**Background**

Stone workshops that make worktops, gravestones and reliefs in marble, granite and tile need a three-axis CNC gantry router. The workshop runs the machine every day in wet stone slurry, with its own staff, and pays for its repairs.

**Goals**

- Working volume 1300 x 2500 x 300 mm, with the whole stroke over supported stone.
- Stone up to 300 mm high and 2000 kg, held with the workshop's M10 T-bolts.
- Heavy blocks come by crane. Slabs up to 300 kg are rolled on by hand from one end, no higher than 400 mm above the floor.
- Spindle power 3 kW at 24,000 rpm.
- Rapid travel 20 m/min along and across, 6 m/min up and down.
- A cutting force of 200 N moves the tool by no more than 0.2 mm. Reversal error is no more than 0.2 mm.
- An emergency stop removes drive power, and the head must not sink.
- Drives and covers can be changed on site with hand tools, without lifting the gantry off.

**Constraints**

- Floor space 4.0 x 3.3 m, controls included, door closed.
- The machine passes a gate 2.5 m wide. The forklift takes 2500 kg.
- Supply: a 380 V three-phase, 16 A socket, with a draw of 5 kW at most. Cutting water comes from the main at 3 bar and must be drained.
- 200 machines a year. This is a middle-priced machine, so cost counts, but so do repairs.
- The maker is a steel fabrication and machining shop. Patterns and moulds can't be paid for at this volume, and its mills are shorter than this machine.

**Design reasoning**

## What the stone asks of the machine

A 2000 kg block only 300 mm high covers at least 2.5 m² (2000 / 2700 / 0.3), so the table sees a spread load of 20 kN. The tool sees 200 N. I add 2 m/s² of acceleration, which reaches rapid speed in 0.17 s. Estimated moving masses, still to be weighed, are 37 kg for the slide with spindle, 63 kg for the saddle and 255 kg for the gantry.

## Stone stands still, gantry runs low

| Choice | Taken | Rejected | Why it loses |
|---|---|---|---|
| Long axis | moving gantry | moving table | 2.8 m deck + 2.5 m stroke = 5.3 m, over the 4.0 m allowed; it also accelerates 2000 kg |
| Table height | sunk between raised beams | rails at deck level | girder's middle 466 mm above the carriages, not 196 |
| Bed | hollow steel sections | the same, filled with polymer concrete | adds 2 x 0.184 m³ x 2300 = 850 kg to 1820 kg |
| Long drive | rack each side | ball screw 32 x 20 | needs 1000 rpm; whirls near 15.1·10⁷ x 28 / 2700² = 580 rpm |
| Controls | free-standing cabinet | cabinet on the bed | 516 mm more on a 2.2 m machine blocks the gate |

The side beams are 300 x 200 x 8 section on three welded cross feet. With the head at one side, 2100 N bends that beam by 0.005 mm between feet 1312 mm apart (FL³/48EI, I = 9.9·10⁷ mm⁴). The girder is 250 x 200 x 8. The 100 kg head bends it by less than 0.01 mm.

## A table that drains, with wheels for slabs

Two 100 x 60 x 5 stringers carry nine cross bearers. Under the block each stringer carries about 6 N/mm over 1120 mm: 6 x 1120² / 8 / 28,750 = 33 MPa. The stringers stand 20 mm above the tray's floor, so slurry runs beneath them to two drains.

The deck has four hard PVC boards between five aluminium T-slots. It begins on the front bearer, where the stroke begins. Begun at the second bearer, it would leave the first 170 mm of the stroke without support, and moving the stroke back would drive the housings into the rear caps. Each board is screwed only near its middle, so it can grow lengthwise. Its top is 345 mm above the floor. Four wheels at the front stand 3 mm higher, and the boards are notched round their brackets. If two of them take a 300 kg slab, their bushes see 1470 / (16 x 25) = 3.7 MPa.

## Force at each axis

Closed-loop steppers of 8.5 N m cost less than servos. I count on a third of that torque at rapid speed. The pinion moves 100 mm a turn through a 5:1 reducer, so 20 m/min is 1000 rpm. Without the reducer even the full holding torque gives only 8.5 / 0.0159 = 535 N, less than one side of Y needs.

| Axis | Needed | Available at speed |
|---|---|---|
| Y, one side, head at that end | 214 kg x 2 + 175 = 603 N | 820 N |
| X | 100 x 2 + 200 = 400 N | 820 N |
| Z, upward | 37 x (9.81 + 2) + 200 = 637 N | 1570 N |

The rotors' inertia and the drag of seals and bellows come out of these margins. A stalled motor puts 8.5 x 5 x 0.92 = 39 N m on a reducer rated at 50.

From rapid, Y stops in 0.333² x 355 / (2 x 1640) = 12 mm, or about 14 with the rotors' inertia. The limit switches act 15 mm before the buffers; a late stop ends in these, which take 60 J each against 1640 x 0.014 = 23 J.

Z has a preloaded 25 x 10 ball screw, belt-driven 1:1 from a motor behind the saddle. The belt keeps the hood about 170 mm lower than a motor in line would, but a torn belt lets the head sink, so the motor has to go in line. The head puts 363 x 0.01 / 2π = 0.6 N m on the motor, and its spring-applied brake holds 4.

## Slide and saddle are the soft links

With 54 mm of tool out, the tip hangs 440 mm below the middle of the lower Z carriages. A steel slide 29.5 mm thick gives 0.065 mm at 200 N: 0.043 between carriage and clamp, 0.022 between the carriages. Aluminium would give 0.2 mm, the whole allowance. The saddle is milled steel: it is 40 mm thick and bolted to four carriages. With the slide raised, its upper carriages stand 293 mm above the upper X rail, so the saddle bends too. In aluminium I estimate 0.04 to 0.13 mm more at the tool, depending on how far the bolted Z rails stiffen it. Steel brings that down to 0.13 x 70 / 210 = 0.04 mm at most, for 17 kg more.

## Keeping grit out

Bellows cover the X and Y rails and racks, and a stainless strip shields the ball screw. A timed pump oils the X and Y guides, the racks and the ball screw; the Z carriages are greased by hand. With the slide raised, the lowest 138 mm of the Z rails lie bare to the spray, and with it lowered the top 330 mm; they need covers, which aren't in the model yet. The spindle is water-cooled, so it draws no dusty air through itself.

Cables and hoses run through one chain beside the left beam and another behind the girder. Spindle cable and hoses then arch over to the slide in a conduit clamped at both ends.

## Making 200 a year without moulds

| Pieces | Material | Process | What it asks of the shape |
|---|---|---|---|
| Beams, girder, stringers, bearers | S235 section | saw, drill, weld | square ends |
| Feet, shoes, uprights | S235 plate | laser, weld; shoes and uprights then ground | 0.5 mm grinding stock |
| Rail and rack seats | S235 flat bar | weld, then mill | 20 mm bar cut to 12, with datum shoulders |
| Tray | stainless 304 | laser, fold, weld | corner reliefs |
| Covers, ducts, cabinet | DC01 sheet | laser, fold | constant thickness |
| Head plates, drive plates | aluminium 6061 | mill | milled from two sides; edges only drilled and tapped |
| Slide | S235 flat bar | saw, mill, grind | flat back |
| Saddle | S235 flat bar | saw, mill rough, then finish | milled from two sides; edges only drilled and tapped |
| Pinions | 16MnCr5 | turn, hob, harden | plain bore and keyway |
| T-slots; boards | aluminium 6063; PVC | extrusion, saw; boards' notches milled | one section |

The main bought parts are rails, carriages, racks, reducers, motors, ball screw, bearings, spindle, chiller, bellows, chains and controls.

## Building and repairing it

1. Weld the bed, age it by vibration, mill the seats, paint.
2. Lay the table; fit Y rails, racks and carriages.
3. Dowel the gantry ends to the girder, lower the gantry as one piece and bolt it down.
4. Slide the Y drives into mesh, then add chain and housings.
5. Build up saddle, X drive, ball screw, slide and spindle.
6. Run cables and hoses, close the covers, connect the cabinet.

The bellows are held by hook-and-loop tape. With its housing lifted off and the leads in front of it moved aside, a Y drive comes out sideways. The X drive comes out to the rear once hood, chain end and head floor are off.

## Check against the brief

- **Working volume:** met. The strokes are 1300, 2500 and 325 mm, and the deck lies under the whole of them: it begins where the 2500 mm begin and ends 295 mm behind them.
- **Stone 300 mm high:** met; the saddle passes 363 mm above the deck. Tools longer than 54 mm won't clear the tallest stone.
- **2000 kg, M10 T-bolts:** the weight is met, 33 MPa in the stringers against 235. The T-bolts fit, but the pull that the slots and their M6 screws can bear has to be worked out.
- **Loading height:** met, 348 mm. Rolling on by hand is missed: past the wheels a slab slides on the deck. At a friction of about 0.3 that takes 2940 x 0.3 = 880 N, too much by hand, so the deck needs rollers too.
- **Spindle and rapid speeds:** the spindle is met by rating, 3 kW at 24,000 rpm. The rapids rest on a third of the holding torque, which the motor's curve must confirm; drag to be tested.
- **0.2 mm at 200 N:** to be tested. With the slide raised, the slide uses 0.065 and the steel saddle up to 0.04, which leaves 0.09 mm for carriages, girder and drives, all yet to be worked out. An aluminium saddle could use 0.13 and leave next to nothing.
- **Reversal error:** to be tested; rack play takes 0.07 mm, and the reducer adds to it; its order must cap that at 0.13 mm, or 28 arcmin.
- **Emergency stop:** missed. The safety relay drops drive power and closes the brake, which is to be tested, but the brake sits on the motor, so a torn belt would let the head sink. The brake motor must therefore drive the ball screw in line, without a belt. Its mount and coupling, a hood about 170 mm taller and the conduit's path over it have to be worked out.
- **Floor space:** met, 3.59 x 2.95 m. **Gate:** met, under 2.3 m.
- **Mass:** estimated at 1970 kg, of which the forklift takes 1820 kg at once, as cabinet and chiller travel apart; to be weighed.
- **Supply:** about 3 / 0.85 + 1 + 0.15 + 0.1 = 4.8 kW, without the losses in inverter, transformer and power supply. These may use up the last 0.2 kW and must be added from data sheets; to be measured.
- **Cutting water:** piped through a valve to a nozzle, and drained; flow to be tested. The tray is level, so sludge will settle; it needs a fall to the drains.
- **Drives and covers on site:** met by layout, except for the Z motor, whose new mount has to allow it. Changing Y carriages still means lifting the gantry.
- **Maker's limits:** no patterns or moulds, but two extrusion dies. The bed's seats need a 3.6 m portal mill, so that work has to go outside. Whether the maker will pay for this and the dies is still to be asked.
- **Price:** not costed; due before release.

The model below still has the belt, and it lacks the deck's rollers, the Z rails' covers and the tray's fall. I won't release it until all of this is changed.

design.py (build123d, millimetres) builds the pieces and their assembly, and ends with product, the parts list, where each made piece names the folder of its shop programs. Its other words: bodies: what moves as one, the first standing still; joins: how the copies of a body hold; joints: a tree, each at 0 in the pose drawn; stops: copies that meet at the end of a range; couples: gears, screws, belts and cables; cables: drawn only; order: each copy with the way it comes from, and how far; show: about six seconds of the product at work; beside: lies by the product; slings: cloth or cord fast to two bodies; carries: the load of its use; yearly: how many are made in a year; spec: the ratings, loads, sizes and flows of such a product; drives: what moves each axis; tools: tool points with their payload; tolerances: datums, sizes and fits that matter, by piece. Part 1 of 5:

FILE: design.py
"""Stone carving router, 1300 x 2500 x 300: sunken table, moving gantry, water-cooled spindle, free-standing cabinet."""

import contextlib
import math
from collections import defaultdict

from build123d import *


UP, DOWN, RIGHT, LEFT, REAR, FRONT = (0, 0, 1), (0, 0, -1), (1, 0, 0), (-1, 0, 0), (0, 1, 0), (0, -1, 0)
LOW = (Align.CENTER, Align.CENTER, Align.MIN)
HIGH = (Align.CENTER, Align.CENTER, Align.MAX)
CUT = Mode.SUBTRACT
PM = (1, -1)

# Metric screws: pitch, clearance hole, socket head and its counterbore, button head, countersunk head
PITCH = {3: 0.5, 4: 0.7, 5: 0.8, 6: 1, 8: 1.25, 10: 1.5, 12: 1.75, 20: 2.5}
CLEAR = {3: 3.4, 4: 4.5, 5: 5.5, 6: 6.6, 8: 9, 10: 11, 12: 13.5}
HEAD = {3: 5.5, 4: 7, 5: 8.5, 6: 10, 8: 13, 10: 16, 12: 18}
COUNTERBORE = {5: 10, 6: 11, 8: 14, 10: 17.5}
BUTTON, SUNK, LEAD_IN, WASHER_T = {3: 5.7, 4: 7.6, 5: 9.5, 6: 10.5, 10: 17.5}, 2.24, 0.5, 1.6
PRESS, COVER_PLAY, GRIND_STOCK = 0.03, 0.5, 0.5  # a pin's or bush's interference; a cover's play a side; ground off a mating face after welding
EDGE_BREAK = 0.3  # on cut edges that a hand meets

Y_RANGE, X_RANGE, Z_RANGE = (-375, 2161), (-664, 664), (-183, 158)

# Side beams: rectangular hollow section 300 x 200 x 8
BEAM_W, BEAM_H, BED_L, BEAM_WALL, BEAM_R = 200, 300, 3480, 8, 16
BEAM_IN = 26  # beams and bellows reach this far into each cap
BEAM_L = BED_L + 2 * BEAM_IN
BEAM_X, BEAM_Z = 914, 315
BEAM_TOP = BEAM_Z + BEAM_H
CAP_W, CAP_H, CAP_SKIRT, CAP_INSET, CAP_SLOPE, CAP_Z = 212, 424, 42, 26, 30, 516
COVER_T = 1.5
END_PLATE_T, CAP_SCREW_Z = 10, 140  # the plate under each cap, and the cap's screws

# Cross feet
FOOT_Y, FOOT_PITCH, FOOT_W, FOOT_T = 317, 1312, 200, 8
FOOT_X, FOOT_LIFT, FOOT_TOE, FOOT_TOP = 1042, 4, 156, 183
NECK_IN, NECK_OUT, NECK_Z = 828, 988, 215
SOLE_Z, BOSS_L, BOSS_T, LEVEL_BASE, LEVEL_TOP = 9, 80, 20, 70, 60
WEB_X, LEVEL_X = FOOT_X - BOSS_L - FOOT_T, FOOT_X - BOSS_L / 2
PAD_W, PAD_L, PAD_T = 184, 220, 20
PAD_Z = BEAM_Z - PAD_T

# Water tray, drain spouts, cross bars and loading wheels
TRAY_W, TRAY_Y, TRAY_H, TRAY_T, TRAY_R = 1640, 165, 132, 2, 6
TRAY_L = BED_L - 2 * TRAY_Y
SPOUT_X, SPOUT_LEG, SPOUT_T = 350, 50, 4
SPOUT_L = FOOT_Y - FOOT_W / 2 - TRAY_Y
DRAIN_Y, DRAIN_W, DRAIN_L = TRAY_Y + SPOUT_L / 2 + 2, 44, 26
BAR_D, BAR_WALL, BAR_Y, BAR_Z = 76, 5, 120, 305
BAR_PLATE_W, BAR_PLATE_H, BAR_PLATE_T = 88, 145, 8
BAR_L = 2 * (BEAM_X - BEAM_W / 2 - BAR_PLATE_T)
WHEEL_D, WHEEL_W, WHEEL_Y, WHEEL_PROUD = 50, 26, 265, 3  # the wheels stand 3 above the deck, the cross bars 2 below it
AXLE_D, AXLE_L, BUSH_D, BUSH_L, LUG_T, LUG_R, LUG_PLAY, LUG_HOOK = 16, 45, 22, 25, 8, 16, 0.5, 30
BUSH_PLAY = 0.06  # the bush's bore is sized last, to 16 D8, with a mandrel once it is pressed into the wheel

# Table 1480 wide: stringers, bearers, five T-slots for M10 T-bolts, four boards
TABLE_W, TABLE_Y = 1480, 200
STRINGER_W, STRINGER_H, STRINGER_WALL, STRINGER_L, STRINGER_X = 100, 60, 5, 2900, 450
STRINGER_PAD_L, STRINGER_LIFT, TUBE_CAP_T = 40, 20, 3  # slurry runs off under the stringers, and caps keep it out of all tubes
BEARER_W, BEARER_H, BEARER_WALL, BEARER_FIRST, BEARER_PITCH, BEARERS = 100, 50, 6, 520, 360, 8
BEARER_L, BEARER_Z = TABLE_W - 2 * TUBE_CAP_T, FOOT_TOP + TRAY_T + STRINGER_LIFT + STRINGER_H
BEARER_Y = [BEARER_FIRST + k * BEARER_PITCH for k in range(BEARERS)]
DECK_Y, DECK_L, DECK_T, DECK_Z = 300, 2795, 30, BEARER_Z + BEARER_H
SLOT_W, SLOT_PITCH, SLOT_FLOOR, APRON_T, APRON_LIP = 40, 360, 7, 2, 30
TONGUE_W, TONGUE_H, SLOT_SCREW_Y = 6, 8, 25
# The housings stop at the rear caps, so the stroke begins over the front bearer, and the deck with it; the boards have room to grow there
FRONT_BEARER, APRON_REST, BOARD_PLAY = 350, 30, 6
SLOT_X = [k * SLOT_PITCH for k in range(-2, 3)]
BOARD_X = [x + SLOT_PITCH / 2 for x in SLOT_X[:-1]]
DECK_SCREW_Y = [y + j * SLOT_SCREW_Y for y in (FRONT_BEARER, *BEARER_Y) for j in PM]
WHEEL_X, WHEEL_Z = BOARD_X, DECK_Z + DECK_T + WHEEL_PROUD - WHEEL_D / 2

# Profile rails, sizes 30, 25 and 20, and their blocks
RAIL = {30: dict(w=28, h=26, waist=20.5, pitch=80, shift=0, screw=8, head=14, sink=12),
        25: dict(w=23, h=22, waist=16.6, pitch=60, shift=0, screw=6, head=11, sink=9),
        20: dict(w=20, h=17.5, waist=14.6, pitch=60, shift=-15, screw=5, head=9.5, sink=8.5)}
BLOCK = {30: dict(h=42, gap=6, w=90, body=58, flange=16, l=105, steel=70, along=52, across=72, screw=10, deep=16),
         25: dict(h=40, gap=5.5, w=48, body=48, flange=10, l=90, steel=58, along=35, across=35, screw=6, deep=8),
         20: dict(h=30, gap=4.6, w=44, body=44, flange=8, l=83, steel=50.5, along=36, across=32, screw=5, deep=6)}
Y_RAIL_L, X_RAIL_L, Z_RAIL_L, OIL_PORT_DEEP, FITTING_L = 3000, 1600, 584, 6, 15
# Seats are welded on as bars 20 thick and then milled, each with a datum shoulder that its rail or rack is pushed against
SEAT_BAR_T, SEAT_T, SHOULDER_H, RAIL_SEAT_W, RACK_SEAT_W = 20, 12, 4, 40, 25

# Rack drives: helical, module 1.5, 20 teeth, 100 a pinion turn, through 5:1
MODULE, TEETH, PRESSURE, TOOTH_PITCH, BACKLASH, REDUCTION = 1.5, 20, 20, 5, 0.07, 5
HELIX = math.degrees(math.acos(MODULE * math.pi / TOOTH_PITCH))
PINION_R, PINION_W, PINION_BORE, PINION_Z = TEETH * TOOTH_PITCH / (2 * math.pi), 22, 16, -43
RACK_S, RACK_HOLE_X, RACK_HOLE_PITCH, RACK_SINK, RACK_SEAT_X, Y_RACK_L, X_RACK_L = 19, -10.5, 125, 6, -15.5, 2750, 1450
Y_RAIL_SEAT_L, Y_RACK_SEAT_L = 1520, Y_RACK_L / 2  # each Y seat is two bars butted end to end
DRIVE_DROP = SEAT_T + BLOCK[30]["h"]
DRIVE_PLATE_W, DRIVE_PLATE_L, DRIVE_PLATE_T, DRIVE_WINDOW, DRIVE_SLIDE = 90, 150, 12, 46, 2
DRIVE_SCREWS = [(30 * i, 60 * j) for i in PM for j in PM]
KEY_W, KEY_L, KEY_DEEP, KEY_HUB = 5, 18, 3, 2.3  # DIN 6885
PINION_WASHER_D, PINION_WASHER_T = 24, 3
PINION_GUARD_X, PINION_GUARD_W, PINION_GUARD_H, PINION_GUARD_END = 24, 54, 40, 35
# NEMA 34 face: 86 square, holes 69.6 apart, pilot 73, shaft 14
MOTOR_S, MOTOR_HOLES, MOTOR_PILOT, MOTOR_SHAFT, MOTOR_SHAFT_L, MOTOR_FLANGE = 86, 69.6, 73, 14, 37, 9
MOTOR_L, ENCODER_L, BRAKE_L, REDUCER_L, PLUG_OUT = 118, 22, 45, 88, 14
NEMA = [(MOTOR_HOLES / 2 * i, MOTOR_HOLES / 2 * j) for i in PM for j in PM]

# Gantry ends, measured from the middle of the side beam at the height of the shoe's underside
GANTRY_Y, SHOE_Z = 965, BEAM_TOP + DRIVE_DROP
Y_MIDDLE = GANTRY_Y + sum(Y_RANGE) / 2
Y_RACK_Y = GANTRY_Y + TOOTH_PITCH * round(sum(Y_RANGE) / 2 / TOOTH_PITCH)
HOUSING_L, HOUSING_T, HOUSING_IN, HOUSING_OUT, HOUSING_LOW, HOUSING_TOP, HOUSING_BEVEL = 390, 2, 8, 186, -19, 358, 34
STEP_IN, STEP_TOP, STEP_L = -135, 139, 24
HOUSING_ROOM = HOUSING_L - 2 * HOUSING_T
SHOE_L, SHOE_T, SHOE_IN, SHOE_OUT, SHOE_EAR, SHOE_EAR_L = HOUSING_ROOM - 2 * COVER_PLAY, 25 - GRIND_STOCK, -92, 120, 180, 33
Y_RAIL_X, Y_BLOCK_Y, Y_PINION_X, Y_LANE_X, Y_OIL_AT, Y_DRIP_Y, Y_SINK, DRIP_HOLE = -42, 139, 78, 19, (75, 120), -150, 11, 4.5
UPRIGHT_T, UPRIGHT_L, UPRIGHT_H, UPRIGHT_NOTCH_Y, UPRIGHT_NOTCH_Z = 20 - GRIND_STOCK, 324, 326, 112, (125, 181)
GUSSET_T, GUSSET_W, GUSSET_H, GUSSET_Y = 10, 84, 250, 97
SKIRT_GAP, SKIRT_LAP, SKIRT_SCREW_Y = 6, 26, (-Y_BLOCK_Y, 0, Y_BLOCK_Y)  # the skirt runs along the beam's unmachined face
BUFFER_D, BUFFER_H, Y_BUFFER_D, Y_BUFFER_H, STOP_T, STOP_POST = 20, 15, 40, 40, 20, 30
Y_STOP_BUFFER, Y_STOP_TOE, X_STOP_BUFFER, X_STOP_TOE = 48, 20, 32, 14
STOP_BAR, STRIKER_L, STRIKER_SCREW_Y, STRIKER_SINK = 30, 70, (135, 157), 9
SENSOR_D, SENSOR_L, Z_SENSOR_L, SENSOR_GAP, SENSOR_INSET = 12, 66, 35, 2, 16
Y_SWITCH_LEAD, X_SWITCH_LEAD, Z_SWITCH_LEAD = 15, 12, 6  # from a switch to its buffer; from full speed the axes stop in 14, 10 and 2
Y_SENSOR_Y = SHOE_L / 2 - SENSOR_INSET

# Bellows: a fold opens to twice its depth less 8, and shuts to two plies and a stiffener
Y_BELLOWS_W, Y_BELLOWS_H, Y_BELLOWS_Z, Y_FOLD = 184, 100, 618, 24
Y_FOLDS = (76, 68)  # front and rear: they open to 3040 and 2720, and shut to 153 and 137
X_BELLOWS_Y, X_BELLOWS_Z, X_BELLOWS_D, X_BELLOWS_H, X_FOLD, X_FOLDS = 797, 715, 203, 353, 32, 29
FRAME_T, CLOTH_T, STIFFENER_T, STIFFENER_PLAY, STIFFENER_TONGUE = 4, 0.5, 1, 2, 10
Y_FRAME_SCREWS = [(i * (Y_BELLOWS_W - Y_FOLD) / 2, SHOE_Z + SHOE_T / 2) for i in PM]
X_FRAME_SCREW_Y, X_FRAME_SCREW_Z = X_BELLOWS_Y + X_FOLD / 2, (745, 915, 1000)

# Gantry beam: rectangular hollow section 250 x 200 x 8 between bolted flanges
GIRDER_W, GIRDER_H, GIRDER_Z, FLANGE_T, FLANGE_RIM = 200, 250, 865, 16 - GRIND_STOCK, 5
GIRDER_L = 2 * (BEAM_X + HOUSING_IN - FLANGE_T)
GIRDER_TOP, GIRDER_FRONT, GIRDER_BACK = GIRDER_Z + GIRDER_H / 2, GANTRY_Y - GIRDER_W / 2, GANTRY_Y + GIRDER_W / 2
FLANGE_BOLTS = [(68 * i, 90 * k) for i in PM for k in (-1, 0, 1)]
FLANGE_DOWELS, DOWEL_D, FLANGE_WAY_Z, FLANGE_WAY_D = [(68 * i, -45) for i in PM], 10, 80, 56
X_RAIL_Z, X_BLOCK_X, X_PINION_Y, X_LANE_Y, X_DRIP_X = (GIRDER_Z - 85, GIRDER_Z + 85), 52, 1000, 900, 84

# Head: saddle, shelf, top plate, slide and clamp
HEAD_W, SADDLE_T, SADDLE_Z, SADDLE_H, TROUGH_W, TROUGH_DEEP = 200, 40, 708, 587, 96, 26
SADDLE_Y = GIRDER_FRONT - SEAT_T - BLOCK[25]["h"] - SADDLE_T
SADDLE_BACK, SADDLE_TOP, TROUGH_Y = SADDLE_Y + SADDLE_T, SADDLE_Z + SADDLE_H, SADDLE_Y + TROUGH_DEEP
SHELF_T, SHELF_L, SHELF_Z, SHELF_SCREW_X = 20, 257, GIRDER_TOP + DRIVE_DROP, (-84, -30, 30, 84)
SHELF_TOP, X_SENSOR_X = SHELF_Z + SHELF_T, HEAD_W / 2 - SENSOR_INSET
STOP_BAR_SCREW_X, SHELF_NOTCH_W, SHELF_NOTCH_L = 65, 44, 18
HEAD_PIN_D, HEAD_PIN_L, TOP_PIN_AT, CLAMP_PIN_X = 8, 20, (72.5, 802), 42  # dowels of the top plate and the clamp
PIN_DEEP, PIN_SLOT_L, PIN_SLOT_W = HEAD_PIN_L / 2 + 2, 10, 8.03  # the top plate's second dowel stands in a slot that points at the first
X_BLOCK_GRIP, SHELF_GRIP = 7.5, 5.5
CHEEK_Y, CHEEK_SCREW_Z, CHEEK_SCREW_Y = 782, (745, 880, 1020), (860, 960)
Z_RAIL_X, Z_RAIL_Z, Z_BLOCK_Z, Z_SINK, Z_SHOULDER_H = 72, 1000, (935, 1085), 10, 3
SLIDE_T, SLIDE_Z, SLIDE_H, SLIDE_RELIEF_W, SLIDE_RELIEF = 30 - GRIND_STOCK, 688, 457, 56, 2
SLIDE_BACK = SADDLE_Y - BLOCK[20]["h"]
SLIDE_Y = SLIDE_BACK - SLIDE_T
SPINDLE_D, SPINDLE_Y, SPINDLE_Z, SPINDLE_L, NOSE_D, NOSE_L = 100, 657, 666, 230, 56, 54
ARBOR_D, ARBOR_L, COLLET_NUT_D, COLLET_NUT_H, WATER_X = 36, 38, 50, 26, 28  # ER32 nut, M40 x 1.5
CLAMP_W, CLAMP_H, CLAMP_R, CLAMP_EAR, CLAMP_GAP, CLAMP_SCREW_X = 144, 106, 60, 39, 1, 61
CLAMP_SCREW_Z, CLAMP_BOLT_Z, CLAMP_SINK, CLAMP_GRIP = (17, 89), (41, 65), 9, 20
HOOD_Y, HOOD_BACK, HOOD_TOP, HOOD_LOW, HOOD_BROW, HOOD_NOTCH_Y = 735, 1178, 1416, 1070, 1314, 820
HOOD_FRONT_BEVEL, HOOD_REAR_BEVEL = (50, 24), 130
HOSE_D, HOSE_Y, HOSE_END = 42, 821, 1010
HOSE_TOP = 1600  # the arch holds the length that the slide draws out on its way down
HOSE_GLAND, HOSE_GLAND_H, HOSE_CLAMP_Z, HOSE_CLAMP_IN = 50, 10, 1120, 12  # the conduit is held at both ends
STRIP_W, STRIP_T, STRIP_SCREW_X = 60, 1, 23

# Cutting water: from the shop's main through a valve on the left beam, both chains and the clamp's base to a nozzle behind the spindle
VALVE_Y, VALVE_Z, VALVE_SCREW, VALVE_FOOT, VALVE_PORT, VALVE_H = 900, 510, 22, 3, (38, 17), 70
FLOOD_AT, FLOOD_BORE, FLOOD_THREAD, FLOOD_THREAD_L, FLOOD_FITTING_L = (-42, 45), 7, 10, 7, 20  # M10 x 1
NOZZLE_D, NOZZLE_BORE, NOZZLE_DROP, NOZZLE_ANGLE, NOZZLE_TIP = 8, 4, 98, 38, 32

# Z drive: ball screw 25 x 10 with a double nut, belt 1:1, brake motor
SCREW_Y, SCREW_D, SCREW_LEAD, JOURNAL_D = 771, 25, 10, 17
NUT_D, NUT_L, NUT_FLANGE_D, NUT_FLANGE_T, NUT_FLAT, NUT_PCD, NUT_Z = 40, 130, 62, 12, 48, 51, 1000
NUT_HOLES = [(NUT_PCD / 2 * math.cos(math.radians(a)), NUT_PCD / 2 * math.sin(math.radians(a))) for a in (0, 45, 135, 180, 225, 315)]
NUT_BLOCK_W, NUT_BLOCK_H, NUT_BLOCK_SCREW_Z, Z_LANE_X, NUT_BLOCK_SINK = 92, 60, (12, 48), 39, 8.5
Z_FRONT = 745.5
TOP_T, TOP_BACK, TOP_SCREW_X, TOP_SINK, FOOT_BLOCK_H, BORE_CAP_H = 30, 950, (-87, -58, 58, 87), 9, 22, 7
FIXED_D, FIXED_W, FIXED_SHOULDER, FLOAT_D, FLOAT_W = 40, 12, 4, 35, 10  # 7203 B-2RS pair; 6003-2RS
FLOAT_SEAT, FLOAT_PLAY = FLOAT_D - PRESS, 0.2
RETAINER_W, RETAINER_L, RETAINER_T, RETAINER_BORE, RETAINER_GAP = 70, 48, 6, 33, 0.2
SPIGOT_L = TOP_T - FIXED_SHOULDER - 2 * FIXED_W + RETAINER_GAP
RETAINER_SCREWS = [(28 * i, 16 * j) for i in PM for j in PM]
Z_BUFFER_D, LOCK_NUT_D, LOCK_NUT_H = 15, 28, 9
BELT_PITCH, BELT_W, BELT_TEETH, PULLEY_TEETH, PULLEY_L, PULLEY_HUB = 5, 15, 80, 30, 28, 8  # HTD 5M
BELT_CENTRES = (BELT_TEETH - PULLEY_TEETH) * BELT_PITCH / 2
PULLEY_Z = SADDLE_TOP + TOP_T + 10
MOTOR_PLATE_W, MOTOR_PLATE_L, MOTOR_PLATE_T = 160, 116, 8
LEAD_CLAMP_D, LEAD_CLAMP_Y, LEAD_CLAMP_H = 22, 48, 60  # a clamp on the motor plate holds the spindle's leads clear of the pulley
MOTOR_PLATE_SCREWS = [(64 * i, 30 * j) for i in PM for j in PM]
Z_PIN_D, Z_PIN_L, Z_PIN_IN, SCREW_DRIP_Z = 12, 60, 20, 1286
Z_PIN_Z = (SADDLE_Z + FOOT_BLOCK_H + BUFFER_H - Z_RANGE[0] + Z_PIN_D / 2, SADDLE_TOP - BUFFER_H - Z_RANGE[1] - Z_PIN_D / 2)
Z_SENSOR_X, Z_SENSOR_Z = 36, (NUT_Z + Z_RANGE[0] + Z_SWITCH_LEAD, NUT_Z + NUT_BLOCK_H + Z_RANGE[1] - Z_SWITCH_LEAD)  # both sense the steel nut block
HOOD_SCREW_Y, FLOOR_T, FLOOR_LIP, FLOOR_SCREW_X, FLOOR_Y = (840, 936), 6, 40, 75, 1046

# Cable chains and their trays
CHAIN_W, CHAIN_H, CHAIN_SIDE, CHAIN_PITCH, CHAIN_END_L, CHAIN_END_T, CHAIN_SCREW, CHAIN_SCREW_Y = 74, 36, 7, 45, 50, 6, 22, 8
Y_CHAIN_X, Y_CHAIN_R, Y_CHAIN_FIXED, Y_CHAIN_LOOP, Y_CHAIN_MOVING, SPACER_T = -1064, 110, 2050, 2270, 1135, 23
X_CHAIN_Y, X_CHAIN_R, X_CHAIN_FIXED, X_CHAIN_LOOP, X_CHAIN_MOVING = 1112, 100, -30, 340, -25
Y_CHAIN_Z = SHOE_Z - SPACER_T - CHAIN_END_T - CHAIN_H / 2 - Y_CHAIN_R
X_CHAIN_Z = SHELF_TOP - CHAIN_END_T - CHAIN_H / 2 - X_CHAIN_R
DUCT_T, DUCT_R, DUCT_W, DUCT_H, DUCT_BACK, DUCT_SLOT_L = 2, 3, 96, 30, 62, 10
Y_DUCT, X_DUCT = (1200, 3400), (-840, 700)
Y_DUCT_SCREWS, X_DUCT_SCREWS, DUCT_SCREW_Z = range(1260, 3400, 416), range(-780, 700, 355), 48
# Earth lugs, two on each link that passes the lead on
BED_LUG_Y, SHOE_LUG, GIRDER_LUG, SHELF_LUG, SLIDE_LUG = (770, 1130), (110, -85), (-870, 900), (88, 1005), (17.5, 925)
PUMP_X, PUMP_Z, PUMP_SCREWS = 845, 820, [(-42, 145), (42, 145)]
MANIFOLD_SCREWS, HEAD_MANIFOLD_SCREWS, BOX_SCREWS, PORT_H, OIL_PITCH = (-32, 32), (-43, 43), (-40, 40), 18, 11
MANIFOLD_AT, BOX_AT, BOX_W, SOCKET_PITCH, PORT_L, PLUG_L = (-134, 85), (134, 255), 54, 24, 10, 45

# Cabinet, measured from the middle of its front at the floor
CAB_X, CAB_Y, CAB_W, CAB_D, CAB_H, CAB_R, CAB_FRAME = -1568, 127, 516, 1020, 1840, 4, 45
SCREEN_Z, SCREEN_W, SCREEN_H, KEYBOARD_Z, KEYBOARD_W, KEYBOARD_H, BEZEL_T, BEZEL_RIM = 1625, 414, 268, 1316, 406, 254, 7, 18
LCD = (-30, 20, 328, 194)
SOFT_KEYS = [(166, 105 - 31 * k) for k in range(7)] + [(-186 + 42 * k, -109) for k in range(9)]
KEYPADS = [(-178 + 26 * i, 95 - 16.5 * k, 17, 11) for i in range(6) for k in range(6)] + [(16 + 32 * i, 95 - 27 * k, 22, 17) for i in range(6) for k in range(5)]
STOP_AT, OFF_AT, ON_AT, PILOT_HOLE = (-107, -35), (-158, -88), (-60, -88), 22.3
SELECTOR_X, SELECTOR_Z = (-171, -57, 57, 171), 1130
FAN_X, FAN_Z, FAN_S, FAN_T, FAN_HOLES, GUARD_S = (-114, 114), 88, 92, 25, 82.5, 110
FILTER_D, FILTER_T, FILTER_RIM, OUTLET_Z = 92, 8, 4, 1690  # a mat behind each guard; two more guards on the back let the air out
LAMP_OUT, LAMP_Y, LAMP_Z, LAMP_D, LAMP_TIER, LAMP_POLE, LAMP_CONE, LAMP_CAP = 25, 47, 1766, 70, 94, 170, 68, 50
LAMP_BRACKET_W, LAMP_BRACKET_H, LAMP_BRACKET_T, LAMP_SCREW_Z, LAMP_WIRE_Z, LAMP_WIRE_HOLE = 30, 70, 4, (25, 55), 1730, 10
DOOR_GAP, DOOR_DEEP, DOOR_SWING, HINGE_D, HINGE_L, HINGE_FLAG, HINGE_Z, LOCK_Y, LOCK_Z = 30, 16, 185, 14, 120, 7, (220, 1620), 72, (500, 1340)
HINGE_SCREW_Z, SEAL_W, SEAL_T, ANCHOR_INSET = 14, 12, DOOR_DEEP - COVER_T + 0.3, 70
ISOLATOR_AT, MAINS_AT, PLUG_R = (120, 1450), (-120, 120), 32
STUD_X, STUD_Y, STUD_Z, STUD_L, STUD_FLANGE, STUD_NECK, STUD_NUT, STUD_WASHER, LUG_SHEET, LUG_L = 100, 910, 520, 20, 1, 2, 5.2, 0.7, 1, 24  # earth studs and their cable lugs
DOOR_LOOP_DROP, DOOR_LOOP_R = 270, 80  # the door's earth lead hangs in a loop under its stud
GLAND_Y, GLAND_Z = (700, 760, 820, 880, 940, 640), (375, 440)
# Mounting plate and what it carries, measured on the plate: forward from its middle, and up
PLATE_W, PLATE_H, PLATE_T, PLATE_Y, PLATE_Z = 780, 1160, 3, 570, 1170
PLATE_RAIL_W, PLATE_RAIL_H, PLATE_RAIL_WALL, PLATE_RAIL_X, PLATE_SCREW_Y = 25, 50, 2, 360, (-540, 0, 540)
RIVET_HOLE, RIVET_HEAD, RIVET_HEAD_T, RIVET_L, RIVET_THREAD = 9, 13, 1.5, 14, 6.5  # blind rivet nut M6
PLATE_SCREWS = [(i * PLATE_RAIL_X, y) for i in PM for y in PLATE_SCREW_Y]
GEAR = {"Breaker": (72, 90, 70, [(-300, 440)]), "Contactor": (55, 85, 95, [(-180, 440)]), "Line filter": (70, 190, 85, [(-60, 420)]),
        "Safety relay": (45, 100, 115, [(60, 440)]), "Supply": (97, 159, 30, [(230, 430)]), "Inverter": (140, 240, 165, [(-260, 90)]),
        "Transformer": (170, 150, 140, [(250, -400)]), "Axis drive": (52, 150, 98, [(-110 + 75 * k, -190) for k in range(4)]),
        "Fuse block": (80, 60, 40, [(20, -400)]), "Earth bar": (110, 14, 10, [(-280, -480)])}
GEAR_FOOT, GEAR_EAR = 3, 8
IO_AT, IO_W, IO_H, IO_T, IO_LIFT = (200, 110), 160, 100, 1.6, 10
IO_SCREWS = [(75 * i, 45 * j) for i in PM for j in PM]
IO_PLUGS = {"supply": (-60, 1), "status": (-42, 1), "lamp": (-20, 1), "controller": (35, 1),
            "brake": (-63, -1), "flood": (-52, -1), "pump": (-39, -1), "gantry": (-19, -1), "head": (7, -1), "chiller": (26, -1), "selectors": (47, -1)}
CHILLER_AT, CHILLER = (-1420, 1560), (270, 470, 370)


# ---------------------------------------------------------------- features

def about(size, middle=0):
    return middle - size / 2, middle + size / 2


def block(x, y, z, mode=Mode.ADD):
    """A box between limits."""
    with Locations((sum(x) / 2, sum(y) / 2, sum(z) / 2)):
        Box(abs(x[1] - x[0]), abs(y[1] - y[0]), abs(z[1] - z[0]), mode=mode)


def rod(d, z0, z1, mode=Mode.ADD, x=0, y=0):
    with Locations((x, y, (z0 + z1) / 2)):
        Cylinder(d / 2, abs(z1 - z0), mode=mode)


def facing(way, points):
    """Places on a face that looks along way."""
    return [Location(Plane(point, z_dir=way)) for point in points]


def sunk(places, depth):
    return [place * Pos(0, 0, -depth) for place in places]


def within(frames, places):
    return [frame * place for frame in frames for place in places]


def both_ways(frame=Pos()):
    return [frame, frame * Rot(0, 0, 180)]


def drilled(places, d, depth):
    with Locations(*places):
        Cylinder(d / 2, depth, align=HIGH, mode=CUT)


def tapped(places, m, depth):
    """A blind thread; its core hole runs three pitches deeper."""
    drilled(places, m, depth)
    drilled(places, round(m - PITCH[m], 1), depth + 3 * PITCH[m])


def counterbored(places, m, sink, depth):
    drilled(places, CLEAR[m], depth)
    drilled(places, COUNTERBORE[m], sink)


def countersunk(places, m, depth):
    drilled(places, CLEAR[m], depth)
    with Locations(*places):
        Cone(CLEAR[m] / 2, SUNK * m / 2, (SUNK * m - CLEAR[m]) / 2, align=HIGH, mode=CUT)


def seat(place, d, depth):
    """A bore with its lead-in."""
    drilled([place], d, depth)
    with Locations(place):
        Cone(d / 2, d / 2 + LEAD_IN, LEAD_IN, align=HIGH, mode=CUT)


def outline(points, plane=Plane.XY):
    """A sketch through corners (x, y) or (x, y, radius)."""
    with BuildSketch() as sketch:
        Polygon(*[p[:2] for p in points], align=None)
        for x, y, radius in (p for p in points if len(p) == 3):
            fillet(sketch.vertices().sort_by_distance((x, y, 0))[0], radius)
    face = sketch.sketch.face()
    return plane * (face if face.normal_at().Z > 0 else -face)


def bent(points, t, r, plane=Plane.XY):
    """The section of a sheet that lies to the left of a line of corners, bent to the inner radius r."""
    corners = [Vector(*p) for p in points]
    runs = [(b - a).normalized() for a, b in zip(corners, corners[1:])]
    near, far = [], []
    for corner, before, after in zip(corners, [runs[0], *runs], [*runs, runs[-1]]):
        normal = Vector(-before.Y - after.Y, before.X + after.X) * (t / (1 + before.dot(after)))
        turn = before.cross(after).Z
        radii = [(), ()] if abs(turn) < 1e-9 else [(r + t,), (r,)] if turn > 0 else [(r,), (r + t,)]
        near.append((corner.X, corner.Y, *radii[0]))
        far.append((corner.X + normal.X, corner.Y + normal.Y, *radii[1]))
    return outline(near + far[::-1], plane)


def flange(edge, width, angle, t, r, shape):
    """Bends a flap up from a sheet's edge (x along it, y outward) and gives the flap's own plane."""
    axis = Axis(edge.from_local_coords((0, 0, t + r)), edge.x_dir)
    revolve(outline([(-width / 2, 0), (width / 2, 0), (width / 2, t), (-width / 2, t)], edge * Plane.XZ.location), axis, angle)
    flap = Plane(edge.location * Pos(0, 0, t + r) * Rot(angle, 0, 0) * Pos(0, 0, -t - r))
    extrude(outline(shape, flap), t)
    return flap


def rim(length, width):
    """The four edges of a rectangle, each with its own length."""
    return [(Plane(Rot(0, 0, 90 * k) * Pos(0, (length if k % 2 else width) / 2, 0)), width if k % 2 else length) for k in range(4)]


def pan(length, width, height, t, r):
    """A sheet with four walls folded up; they meet edge to edge above the corner reliefs, and seams and reliefs are welded shut."""
    flat, top, lap = [size - 2 * (t + r) for size in (length, width)], height - t - r, r - 0.2
    Box(*flat, t, align=LOW)
    for edge, size in rim(*flat):
        half = [(size / 2, 0), (size / 2 + lap, t), (size / 2 + lap, top)]
        flange(edge, size, 90, t, r, half + [(-x, y) for x, y in half[::-1]])


def rims(piece, axis):
    """The outlines of a plate's two faces."""
    faces = piece.faces().sort_by(axis)
    return faces[0].outer_wire().edges() + faces[-1].outer_wire().edges()


def cut_edges(piece, t):
    """The straight edges of a bent sheet that run along its narrow, cut faces."""
    narrow = piece.faces().filter_by(GeomType.PLANE).filter_by(lambda face: 2 * face.area / face.outer_wire().length < t)
    return narrow.edges().filter_by(GeomType.LINE).filter_by(lambda edge: edge.length > 5 * t)


def break_edges(edges, size):
    """Sheet and plate too large for the tumbler are dressed by hand with a flap wheel; size 0 gives the piece as cut."""
    if size:
        chamfer(edges, size)


def hollow_section(w, h, wall, r, plane):
    with BuildSketch(plane) as section:
        RectangleRounded(w, h, r)
        RectangleRounded(w - 2 * wall, h - 2 * wall, r - wall, mode=CUT)
    return section.sketch


def turned(points):
    """A body about z through corners (radius, z)."""
    revolve(outline(points, Plane.XZ), Axis.Z)


def spaced(length, pitch, margin=7):
    count = int((length - 2 * margin) // pitch) + 1
    return [(k - (count - 1) / 2) * pitch for k in range(count)]


def keyway(shaft_d, z):
    """A keyway for a round-ended key, on the +x side of a shaft."""
    with BuildSketch(Plane((shaft_d / 2 - KEY_DEEP, 0, z), x_dir=UP, z_dir=RIGHT)) as slot:
        SlotOverall(KEY_L, KEY_W)
    extrude(slot.sketch, KEY_W, mode=CUT)


def keyed_bore(d, z0, z1):
    rod(d, z0, z1, CUT)
    block((0, d / 2 + KEY_HUB), about(KEY_W), (z0, z1), CUT)


ACROSS_Y = Plane((0, 0, 0), x_dir=RIGHT, z_dir=FRONT)  # sketch x, z; thickness toward -y
ACROSS_X = Plane.YZ  # sketch y, z; thickness toward +x


# ---------------------------------------------------------------- bed

def make_side_beam(left=False):
    with BuildPart() as beam:
        extrude(hollow_section(BEAM_W, BEAM_H, BEAM_WALL, BEAM_R, ACROSS_Y.offset(BEAM_IN)), -BEAM_L)
        if left:
            holes = [(y, Y_DUCT_Z + DUCT_SCREW_Z) for y in (*BED_LUG_Y, *Y_DUCT_SCREWS)] + [(VALVE_Y, VALVE_Z + k * VALVE_SCREW) for k in PM]
            drilled(facing(LEFT, [(-BEAM_W / 2, y, z - BEAM_Z - BEAM_H / 2) for y, z in holes]), 6, BEAM_WALL)
    return beam.part


def make_left_side_beam():
    return make_side_beam(left=True)


def cap_screws(half_width):
    return [place for i in PM for place in facing((i, 0, 0), [(i * half_width, -END_PLATE_T / 2, k * CAP_SCREW_Z) for k in PM])]


def make_end_plate():
    """The cap's side skirts spring over it and lie on its edges."""
    width, height = CAP_W - 2 * COVER_T, CAP_H - 2 * COVER_T - 2
    with BuildPart() as plate:
        with BuildSketch(ACROSS_Y):
            RectangleRounded(width, height, 5)
            Circle(6, mode=CUT)  # vents the beam
        extrude(amount=END_PLATE_T)
        drilled(facing(REAR, [(x, 0, z - CAP_Z) for x, z in Y_FRAME_SCREWS]), 5, END_PLATE_T)
        tapped(cap_screws(width / 2), 5, 13)
    return plate.part


CAP_DEEP = CAP_SKIRT + CAP_INSET * math.tan(math.radians(CAP_SLOPE))


def make_end_cap(edge_break=EDGE_BREAK):
    """Face down on z = 0; a bevel and a skirt are folded up on each side."""
    t = r = COVER_T
    first, second = [(r + t) * math.tan(math.radians(a / 2)) for a in (CAP_SLOPE, 90 - CAP_SLOPE)]
    bevel = CAP_INSET / math.cos(math.radians(CAP_SLOPE)) - first - second
    face = [size - 2 * (CAP_INSET + first) for size in (CAP_W, CAP_H)]
    flare = bevel * math.cos(math.radians(CAP_SLOPE))
    with BuildPart() as cap:
        Box(*face, t, align=LOW)
        for k, (edge, size) in enumerate(rim(*face)):
            half = size / 2 + flare
            flap = flange(edge, size, CAP_SLOPE, t, r, [(-size / 2, 0), (size / 2, 0), (half, bevel), (-half, bevel)])
            skirt = flange(Plane(flap.location * Pos(0, bevel, 0)), 2 * half, 90 - CAP_SLOPE, t, r, [(-half, 0), (half, 0), (half, CAP_SKIRT - second), (-half, CAP_SKIRT - second)])
            if k % 2:
                drilled([skirt.location * Pos(i * CAP_SCREW_Z, CAP_SKIRT - second - BEAM_IN - END_PLATE_T / 2, t) for i in PM], CLEAR[5], t)
        break_edges(cut_edges(cap, t), edge_break)
    return cap.part


def make_foot_side(edge_break=EDGE_BREAK):
    half = [(FOOT_X, FOOT_LIFT), (FOOT_X, FOOT_TOE), (NECK_OUT, NECK_Z), (NECK_OUT, PAD_Z), (NECK_IN, PAD_Z), (NECK_IN, FOOT_TOP)]
    with BuildPart() as side:
        extrude(outline(half + [(-x, z) for x, z in half[::-1]], ACROSS_Y), FOOT_T / 2, both=True)
        break_edges(rims(side, Axis.Y), edge_break)
    return side.part


def make_foot_plate(length, t=FOOT_T):
    with BuildPart() as plate:
        Box(length, FOOT_W - 2 * FOOT_T, t, align=LOW)
    return plate.part


def make_foot_top():
    return make_foot_plate(2 * NECK_IN)


def make_foot_neck():
    return make_foot_plate(PAD_Z - FOOT_TOP + FOOT_T)


def make_foot_web():
    return make_foot_plate(PAD_Z - SOLE_Z - FOOT_T)


def make_foot_sole():
    with BuildPart() as sole:
        add(make_foot_plate(2 * (WEB_X + FOOT_T)))
        drilled([Pos(0, 0, FOOT_T)], 16, FOOT_T)  # vent and drain
    return sole.part


def make_foot_boss():
    with BuildPart() as boss:
        add(make_foot_plate(BOSS_L, BOSS_T))
        drilled([Pos(0, 0, BOSS_T)], 20, BOSS_T)
    return boss.part


def make_foot_pad():
    with BuildPart() as pad:
        with BuildSketch():
            RectangleRounded(PAD_W, PAD_L, 5)
        extrude(amount=PAD_T)
    return pad.part


def make_levelling_foot():
    with BuildPart() as foot:
        turned([(0, 0), (LEVEL_BASE / 2, 0), (LEVEL_BASE / 2, 4), (16, SOLE_Z - 2), (10, SOLE_Z - 2), (10, LEVEL_TOP - 1), (9, LEVEL_TOP), (0, LEVEL_TOP)])
        with BuildSketch(Plane.XY.offset(LEVEL_TOP)):
            RegularPolygon(5, 6, major_radius=False)
        extrude(amount=-10, mode=CUT)
    return foot.part


def make_tray(edge_break=EDGE_BREAK):
    with BuildPart() as tray:
        pan(TRAY_W, TRAY_L, TRAY_H, TRAY_T, TRAY_R)
        break_edges(cut_edges(tray, TRAY_T), edge_break)
        with BuildSketch():
            with Locations(*[(i * SPOUT_X, DRAIN_Y - BED_L / 2) for i in PM]):
                SlotOverall(DRAIN_W, DRAIN_L)
        extrude(amount=TRAY_T, mode=CUT)
        break_edges(tray.edges(Select.LAST).filter_by(lambda edge: edge.length > 2 * TRAY_T), edge_break)
    return tray.part


def make_spout():
    """Angle 50 x 50 x 4, its corner on the y axis."""
    with BuildPart() as spout:
        extrude(outline([(0, 0), (SPOUT_LEG, 0), (SPOUT_LEG, SPOUT_T), (SPOUT_T, SPOUT_T), (SPOUT_T, SPOUT_LEG), (0, SPOUT_LEG)], ACROSS_Y), -SPOUT_L)
    return spout.part


def make_cross_bar():
    with BuildPart() as bar:
        with BuildSketch(ACROSS_X):
            Circle(BAR_D / 2)
            Circle(BAR_D / 2 - BAR_WALL, mode=CUT)
        extrude(amount=BAR_L / 2, both=True)
    return bar.part


def make_bar_plate():
    r = BAR_PLATE_W / 2
    with BuildPart() as plate:
        with BuildSketch(ACROSS_X):
            Circle(r)
            Rectangle(BAR_PLATE_W, BAR_PLATE_H - r, align=(Align.CENTER, Align.MIN))
            with Locations((0, -20)):
                Circle(5, mode=CUT)  # drains the bar
        extrude(amount=BAR_PLATE_T / 2, both=True)
    return plate.part


def make_wheel_lug():
    """About the wheel's axle; it hooks over the front bearer."""
    face, top = FRONT_BEARER - BEARER_W / 2 - WHEEL_Y, DECK_Z - WHEEL_Z
    low, brow = top - BEARER_H + 2 * BEARER_WALL, LUG_R / math.sqrt(2)
    with BuildPart() as lug:
        with BuildSketch():
            Circle(LUG_R)
            Polygon((-brow, -brow), (face - LUG_T, low), (face, low), (face, top), (face + LUG_HOOK, top), (face + LUG_HOOK, top + LUG_R), (0, LUG_R), align=None)
            Circle((AXLE_D - PRESS) / 2, mode=CUT)
        extrude(amount=LUG_T / 2, both=True)
    return lug.part


def make_wheel():
    r, b, w = WHEEL_D / 2, BUSH_D / 2, WHEEL_W
    with BuildPart() as wheel:
        turned([(b, 0), (r - 2, 0), (r, 2), (r, w - 2), (r - 2, w), (b + LEAD_IN, w), (b, w - LEAD_IN)])
    return wheel.part


def make_ring(outside, bore, height):
    with BuildPart() as ring:
        rod(outside, 0, height)
        rod(bore, 0, height, CUT)
    return ring.part


def make_stringer_pad():
    """Stands on the tray's floor, over the side plate of a cross foot."""
    return make_slab(STRINGER_W, STRINGER_PAD_L, STRINGER_LIFT)


def make_stringer():
    with BuildPart() as stringer:
        extrude(hollow_section(STRINGER_W, STRINGER_H, STRINGER_WALL, 2 * STRINGER_WALL, ACROSS_Y), -STRINGER_L)
    return stringer.part


def make_stringer_cap():
    with BuildPart() as cap:
        with BuildSketch(ACROSS_Y):
            RectangleRounded(STRINGER_W, STRINGER_H, 2 * STRINGER_WALL)
            with Locations((0, STRINGER_H / 2 - 2 * STRINGER_WALL)):
                Circle(2, mode=CUT)  # vents the tube while it is welded, and is puttied before painting
        extrude(amount=TUBE_CAP_T)
    return cap.part


def make_bearer(more=()):
    holes = [(x, j * SLOT_SCREW_Y) for x in SLOT_X for j in PM] + [(x, 0) for x in more]
    with BuildPart() as bearer:
        extrude(hollow_section(BEARER_W, BEARER_H, BEARER_WALL, 2 * BEARER_WALL, ACROSS_X), BEARER_L / 2, both=True)
        drilled(facing(UP, [(x, y, BEARER_H / 2) for x, y in holes]), 6, BEARER_WALL)
    return bearer.part


def make_middle_bearer():
    """Takes the boards' screws too."""
    return make_bearer(BOARD_X)


def make_bearer_cap():
    with BuildPart() as cap:
        with BuildSketch(ACROSS_X):
            RectangleRounded(BEARER_W, BEARER_H, 2 * BEARER_WALL)
        extrude(amount=TUBE_CAP_T)
    return cap.part


# T-slot 12 for M10 T-bolts; a groove in its floor takes the screw heads, and its flanks reach over the boards' tongues
BOARD_W, SLOT_FOOT, SLOT_FLANK_Z = SLOT_PITCH - SLOT_W - 2 * COVER_PLAY, SLOT_W / 2 - TONGUE_W, TONGUE_H + COVER_PLAY
T_SLOT, BOARD = [half + [(-x, z) for x, z in half[::-1]] for half in (
    [(SLOT_FOOT, 0), (SLOT_FOOT, SLOT_FLANK_Z), (SLOT_W / 2, SLOT_FLANK_Z), (SLOT_W / 2, DECK_T), (6, DECK_T), (6, 23), (10.5, 23), (10.5, 14), (5.5, 14), (5.5, SLOT_FLOOR)],
    [(BOARD_W / 2 + TONGUE_W, 0), (BOARD_W / 2 + TONGUE_W, TONGUE_H), (BOARD_W / 2, TONGUE_H), (BOARD_W / 2, DECK_T)])]
MIDDLE_BEARER = BEARER_Y[BEARERS // 2]
BOARD_SCREW = Pos(0, MIDDLE_BEARER - DECK_Y, DECK_T)
SLOT_SCREWS = [Pos(0, y - DECK_Y, SLOT_FLOOR) for y in sorted(DECK_SCREW_Y) if DECK_Y < y < DECK_Y + DECK_L]


def make_t_slot():
    with BuildPart() as slot:
        extrude(outline(T_SLOT, ACROSS_Y), -DECK_L)
        drilled(SLOT_SCREWS, CLEAR[6], SLOT_FLOOR)
    return slot.part


def make_deck_board():
    """Screwed down in the middle only, so that it can grow to both ends when warm; notched round a wheel's lugs and their welds."""
    with BuildPart() as board:
        extrude(outline(BOARD, ACROSS_Y), -DECK_L)
        countersunk([BOARD_SCREW], 6, DECK_T)
        with BuildSketch():
            RectangleRounded(AXLE_L + 15, 2 * (FRONT_BEARER - BEARER_W / 2 + LUG_HOOK + BOARD_PLAY - DECK_Y), 5)
        extrude(amount=DECK_T, mode=CUT)
    return board.part


def make_apron_rest():
    """Stands out from the front bearer's face."""
    with BuildPart() as rest:
        Box(APRON_REST, APRON_REST, APRON_REST, align=HIGH)
        tapped([Pos(0, 0, 0)], 6, 13)
    return rest.part


APRON_RESTS = [Pos(x, FRONT_BEARER - (BEARER_W + APRON_REST) / 2, DECK_Z) for x in SLOT_X]
APRON_SCREWS = [Pos(0, -TABLE_Y, APRON_T - DECK_Z) * rest for rest in APRON_RESTS]


def make_apron():
    """The wheels stand up through it."""
    front, rear = WHEEL_Y - WHEEL_D / 2, FRONT_BEARER - BEARER_W / 2 + LUG_HOOK
    with BuildPart() as apron:
        extrude(bent([(DECK_Y - TABLE_Y - BOARD_PLAY, APRON_T), (-APRON_T - 1, APRON_T), (-APRON_T - 1, -APRON_LIP)], APRON_T, APRON_T, ACROSS_X), TABLE_W / 2, both=True)
        with BuildSketch():
            with Locations(*[(x, (front + rear) / 2 - TABLE_Y) for x in WHEEL_X]):
                RectangleRounded(AXLE_L + 4, rear - front + 4, 2)
        extrude(amount=APRON_T, mode=CUT)
        drilled(APRON_SCREWS, CLEAR[6], APRON_T)
    return apron.part


# ---------------------------------------------------------------- guides, racks and stops; all run along y

def rail_section(size, play=0.0):
    rail = RAIL[size]
    w, n, h = rail["w"] / 2 + play, rail["waist"] / 2 + play, rail["h"]
    half = [(w, -play), (w, h * 0.45), (n, h * 0.58), (n, h * 0.68), (w, h * 0.8), (w, h * 0.95 + play), (w - h * 0.05, h + play)]
    return outline(half + [(-x, z) for x, z in half[::-1]], ACROSS_Y)


def rail_holes(size, length, z):
    return facing(UP, [(0, y + RAIL[size]["shift"], z) for y in spaced(length, RAIL[size]["pitch"])])


def rail_screws(size, length):
    return rail_holes(size, length, RAIL[size]["h"] - RAIL[size]["sink"])


def block_holes(size):
    b = BLOCK[size]
    return facing(UP, [(i * b["across"] / 2, j * b["along"] / 2, b["h"]) for i in PM for j in PM])


def oil_ports(size):
    """One on each side of a block's end cap; the one that isn't used stays plugged."""
    b = BLOCK[size]
    return [facing((i, 0, 0), [(i * (b["body"] / 2 - 1), b["steel"] / 2 + 7, b["h"] - 10)])[0] for i in PM]


def block_pair(size, frame, offset):
    """Two blocks whose ported ends face each other, and their ports on the frame's +x side."""
    blocks = within(both_ways(frame), [Pos(0, -offset, 0)])
    return blocks, [place * port for place, port in zip(blocks, oil_ports(size))]


def make_rail(size, length):
    # The caps that are tapped flush into the screw holes are left out
    rail = RAIL[size]
    with BuildPart() as bar:
        extrude(rail_section(size), length / 2, both=True)
        drilled(rail_holes(size, length, rail["h"]), rail["screw"] + 1, rail["h"])
        drilled(rail_holes(size, length, rail["h"]), rail["head"], rail["sink"])
    return bar.part


def make_block(size):
    b = BLOCK[size]
    with BuildPart() as carriage:
        block(about(b["body"]), about(b["steel"]), (b["gap"], b["h"]))
        block(about(b["w"]), about(b["steel"]), (b["h"] - b["flange"], b["h"]))
        block(about(b["body"] - 2), about(b["l"]), (b["gap"], b["h"] - 2))  # end caps with double seals
        extrude(rail_section(size, 0.05), b["l"], both=True, mode=CUT)
        drilled(block_holes(size), b["screw"], b["deep"])
        drilled(oil_ports(size), 6, OIL_PORT_DEEP)
    return carriage.part


def make_seat(width, datum, length, holes, m):
    """Its shoulder stands on the -x side of the datum."""
    with BuildPart() as strip:
        Box(width, length, SEAT_T, align=LOW)
        block((-width / 2, datum), about(length), (SEAT_T, SEAT_T + SHOULDER_H))
        drilled(holes, m, SEAT_T)
    return strip.part


def make_rail_seat(size, length):
    return make_seat(RAIL_SEAT_W, -RAIL[size]["w"] / 2, length, rail_holes(size, length, SEAT_T), RAIL[size]["screw"])


def make_y_rail_seat():
    return make_rail_seat(30, Y_RAIL_SEAT_L)


def make_x_rail_seat():
    return make_rail_seat(25, X_RAIL_L)


def rack_holes(length, z, x=RACK_HOLE_X):
    return facing(UP, [(x, y, z) for y in spaced(length, RACK_HOLE_PITCH, 20)])


RACK_DATUM = MODULE - RACK_S - RACK_SEAT_X


def make_rack_seat(length):
    return make_seat(RACK_SEAT_W, RACK_DATUM, length, rack_holes(length, SEAT_T, RACK_HOLE_X - RACK_SEAT_X), 5)


def make_y_rack_seat():
    return make_rack_seat(Y_RACK_SEAT_L)


def make_x_rack_seat():
    return make_rack_seat(X_RACK_L)


FLANK = math.tan(math.radians(PRESSURE)) / math.cos(math.radians(HELIX))
LEAN = math.tan(math.radians(HELIX))


def make_rack(length):
    """The pitch line lies on x = 0 and the teeth point to +x."""
    tip, root = MODULE, -1.25 * MODULE
    start = -length / 2 - LEAN * (SEAT_T - DRIVE_DROP - PINION_Z)
    gap = [(tip, -TOOTH_PITCH / 4 - tip * FLANK), (root, -TOOTH_PITCH / 4 - root * FLANK), (root, TOOTH_PITCH / 4 + root * FLANK), (tip, TOOTH_PITCH / 4 + tip * FLANK)]
    teeth = [(x, start + k * TOOTH_PITCH + y) for k in range(1, round(length / TOOTH_PITCH)) for x, y in gap]
    ends = [(tip, start + length), (tip - RACK_S, start + length), (tip - RACK_S, start), (tip, start)]
    with BuildPart() as rack:
        extrude(outline(teeth + ends), RACK_S * math.hypot(1, LEAN), dir=Vector(0, -LEAN, 1).normalized())
        drilled(rack_holes(length, RACK_S), CLEAR[5], RACK_S)
        drilled(rack_holes(length, RACK_S), HEAD[5] + 0.5, RACK_SINK)
    return rack.part

def make_pinion():
    base, tip, root = PINION_R / math.hypot(1, FLANK), PINION_R + MODULE, PINION_R - 1.25 * MODULE

    def half_angle(r):
        roll = math.sqrt(max(r / base, 1) ** 2 - 1)
        return (TOOTH_PITCH / 2 - BACKLASH) / (2 * PINION_R) + FLANK - math.atan(FLANK) - roll + math.atan(roll)

    def point(r, angle):
        return r * math.cos(angle), r * math.sin(angle)

    radii, step = [base + (tip - base) * k / 4 for k in range(5)], 2 * math.pi / TEETH
    with BuildSketch() as teeth:
        with BuildLine():
            for a in (k * step for k in range(TEETH)):
                rise, fall = [[point(r, a + side * half_angle(r)) for r in radii] for side in (-1, 1)]
                Line(point(root, a - half_angle(root)), rise[0])
                Spline(*rise)
                Line(rise[-1], fall[-1])
                Spline(*fall[::-1])
                Polyline(fall[0], point(root, a + half_angle(root)), point(root, a + step - half_angle(root)))
        make_face()
    with BuildPart() as pinion:
        add(Solid.extrude_linear_with_rotation(teeth.sketch.face(), (0, 0, 0), (0, 0, PINION_W), math.degrees(PINION_W * LEAN / PINION_R)))
        keyed_bore(PINION_BORE, 0, PINION_W)
        seat(Pos(0, 0, PINION_W), PINION_BORE, PINION_W)
    return pinion.part


def make_pinion_guard():
    """Hangs under the drive plate; its ends fold in round the pinion."""
    t, top, depth = COVER_T, -DRIVE_PLATE_T, PINION_GUARD_END - 2 * COVER_T
    length = PINION_GUARD_H - 4 * t
    with BuildPart() as guard:
        extrude(bent([(DRIVE_PLATE_W / 2, top), (PINION_GUARD_X, top), (PINION_GUARD_X, top - PINION_GUARD_H)], t, t, ACROSS_Y), PINION_GUARD_W / 2, both=True)
        for j in PM:
            edge = Plane((PINION_GUARD_X + t, j * PINION_GUARD_W / 2, top - PINION_GUARD_H + length / 2), x_dir=(0, 0, j), z_dir=LEFT)
            flange(edge, length, 90, t, t, [(-length / 2, 0), (length / 2, 0), (length / 2, depth, 3), (-length / 2, depth, 3)])
        drilled(sunk(PINION_GUARD_SCREWS, -t), CLEAR[4], t)
    return guard.part


def make_pinion_washer():
    with BuildPart() as washer:
        rod(PINION_WASHER_D, 0, PINION_WASHER_T)
        rod(CLEAR[5], 0, PINION_WASHER_T, CUT)
    return washer.part


PINION_GUARD_SCREWS = facing(DOWN, [(38, j * 20, -DRIVE_PLATE_T) for j in PM])


def make_drive_plate():
    """Hangs under the shoe or shelf; the reducer stands on z = 0."""
    with BuildPart() as plate:
        with BuildSketch():
            RectangleRounded(DRIVE_PLATE_W, DRIVE_PLATE_L, 6)
        extrude(amount=-DRIVE_PLATE_T)
        seat(Pos(0, 0, 0), MOTOR_PILOT, DRIVE_PLATE_T)
        drilled(facing(UP, [(x, y, 0) for x, y in DRIVE_SCREWS]), 8, DRIVE_PLATE_T)
        countersunk(facing(DOWN, [(x, y, -DRIVE_PLATE_T) for x, y in NEMA]), 6, DRIVE_PLATE_T)
        drilled(PINION_GUARD_SCREWS, 4, DRIVE_PLATE_T)
    return plate.part


OUTPUT_END, OUTPUT_KEY_Z, MOTOR_KEY_Z = PINION_Z + 0.5, PINION_Z + PINION_W / 2, MOTOR_SHAFT_L - KEY_L / 2 - 3
HUB_SCREW_Z = REDUCER_L - 16
HUB_SCREW = facing(REAR, [(0, 12.5, HUB_SCREW_Z)])[0]


def make_reducer():
    with BuildPart() as case:
        with BuildSketch(Plane.XY, Plane.XY.offset(REDUCER_L - 30)):
            RectangleRounded(MOTOR_S, MOTOR_S, 7)
        extrude(amount=30)
        rod(80, 30, REDUCER_L - 30)
        rod(MOTOR_PILOT - 0.04, -3, 0)
        rod(25.1, -3, REDUCER_L, CUT)
        drilled([Pos(0, 0, REDUCER_L)], MOTOR_PILOT, 3)
        drilled(facing(RIGHT, [(MOTOR_S / 2, 0, HUB_SCREW_Z)]), 7, MOTOR_S / 2)  # reaches the hub's set screw
        drilled(facing(DOWN, [(x, y, 0) for x, y in NEMA]), 6, 14)
        drilled(facing(UP, [(x, y, REDUCER_L) for x, y in NEMA]), 6, 14)
    return case.part


def make_reducer_output():
    with BuildPart() as shaft:
        r = PINION_BORE / 2 - 0.01
        turned([(0, OUTPUT_END), (r - LEAD_IN, OUTPUT_END), (r, OUTPUT_END + LEAD_IN), (r, PINION_Z + PINION_W), (12.5, PINION_Z + PINION_W), (12.5, 40), (0, 40)])
        keyway(PINION_BORE, OUTPUT_KEY_Z)
        drilled(facing(DOWN, [(0, 0, OUTPUT_END)]), 5, 13)
    return shaft.part


def make_reducer_input():
    with BuildPart() as hub:
        rod(25, 40.5, REDUCER_L - 5)
        keyed_bore(MOTOR_SHAFT, REDUCER_L - MOTOR_SHAFT_L - 2, REDUCER_L)
        drilled([HUB_SCREW], 5, 7)
    return hub.part


def make_motor(brake=0):
    """Flange on z = 0, shaft toward +z; the brake and the encoder sit behind the stator, the plug faces +x."""
    back = -MOTOR_L - brake - ENCODER_L
    with BuildPart() as case:
        with BuildSketch():
            RectangleRounded(MOTOR_S, MOTOR_S, 7)
        extrude(amount=-MOTOR_L - brake)
        with Locations(*[(x * 1.15, y * 1.15, -MOTOR_FLANGE) for x, y in NEMA]):
            Box(24, 24, -back, align=HIGH, mode=CUT)
        if brake:
            with Locations((0, 0, -MOTOR_L)):
                Box(MOTOR_S, MOTOR_S, 2, mode=CUT)
                Cylinder(36, 2)
        rod(72, back, back + ENCODER_L)
        rod(MOTOR_PILOT - 0.04, 0, 2)
        with Locations(Location((0, 0, back + ENCODER_L / 2), (0, 90, 0))):
            Cylinder(10, MOTOR_S / 2 + PLUG_OUT, align=LOW)  # keyed plug for power, encoder and brake
        rod(MOTOR_SHAFT + 0.1, -MOTOR_L, 2, CUT)
        rod(50.6, 14 - MOTOR_L, -14, CUT)
        drilled(facing(UP, [(x, y, 0) for x, y in NEMA]), 6.5, MOTOR_FLANGE)
    return case.part


def make_motor_rotor():
    with BuildPart() as rotor:
        r = MOTOR_SHAFT / 2 - 0.01
        turned([(0, 1 - MOTOR_L), (r, 1 - MOTOR_L), (r, 14.1 - MOTOR_L), (25, 14.1 - MOTOR_L), (25, -14.1), (r, -14.1), (r, MOTOR_SHAFT_L - 0.8), (r - 0.8, MOTOR_SHAFT_L), (0, MOTOR_SHAFT_L)])
        keyway(MOTOR_SHAFT, MOTOR_KEY_Z)
    return rotor.part


def make_key():
    with BuildPart() as key:
        with BuildSketch(Plane((0, 0, 0), x_dir=UP, z_dir=RIGHT)):
            SlotOverall(KEY_L, KEY_W)
        extrude(amount=KEY_W)
    return key.part


def make_stop(buffer_z, d, height, m, toe, lead):
    """A post for the buffer, which points to +y; the toe in front of it trips the limit switch."""
    tip, top = height + SENSOR_INSET + lead, buffer_z + d / 2
    with BuildPart() as stop:
        extrude(outline([(-STOP_POST, 0), (tip, 0), (tip, toe), (0, toe, 5), (0, top), (-STOP_POST, top)], ACROSS_X), STOP_T / 2, both=True)
        tapped(facing(REAR, [(0, 0, buffer_z)]), m, 2 * m + 2)
    return stop.part


def make_y_stop():
    return make_stop(Y_STOP_BUFFER, Y_BUFFER_D, Y_BUFFER_H, 8, Y_STOP_TOE, Y_SWITCH_LEAD)


def make_x_stop():
    return make_stop(X_STOP_BUFFER, BUFFER_D, BUFFER_H, 6, X_STOP_TOE, X_SWITCH_LEAD)


def make_buffer(d, m, height=BUFFER_H):
    with BuildPart() as buffer:
        turned([(0, -2 * m), (m / 2, -2 * m), (m / 2, 0), (d / 2, 0), (d / 2, height, 2), (0, height)])
    return buffer.part


def make_sensor(length):
    """Senses at z = 0; its lead leaves at the top."""
    with BuildPart() as sensor:
        turned([(0, 0), (5.5, 0), (SENSOR_D / 2, 0.5), (SENSOR_D / 2, length), (4, length), (3, length + 5), (0, length + 5)])
    return sensor.part


def make_nut(across_flats, bore, height):
    with BuildPart() as nut:
        with BuildSketch():
            RegularPolygon(across_flats / 2, 6, major_radius=False)
            Circle(bore / 2, mode=CUT)
        extrude(amount=height)
    return nut.part


# ---------------------------------------------------------------- gantry

Y_BLOCKS, Y_OIL_PORTS = block_pair(30, Pos(Y_RAIL_X, 0, -BLOCK[30]["h"]), Y_BLOCK_Y)
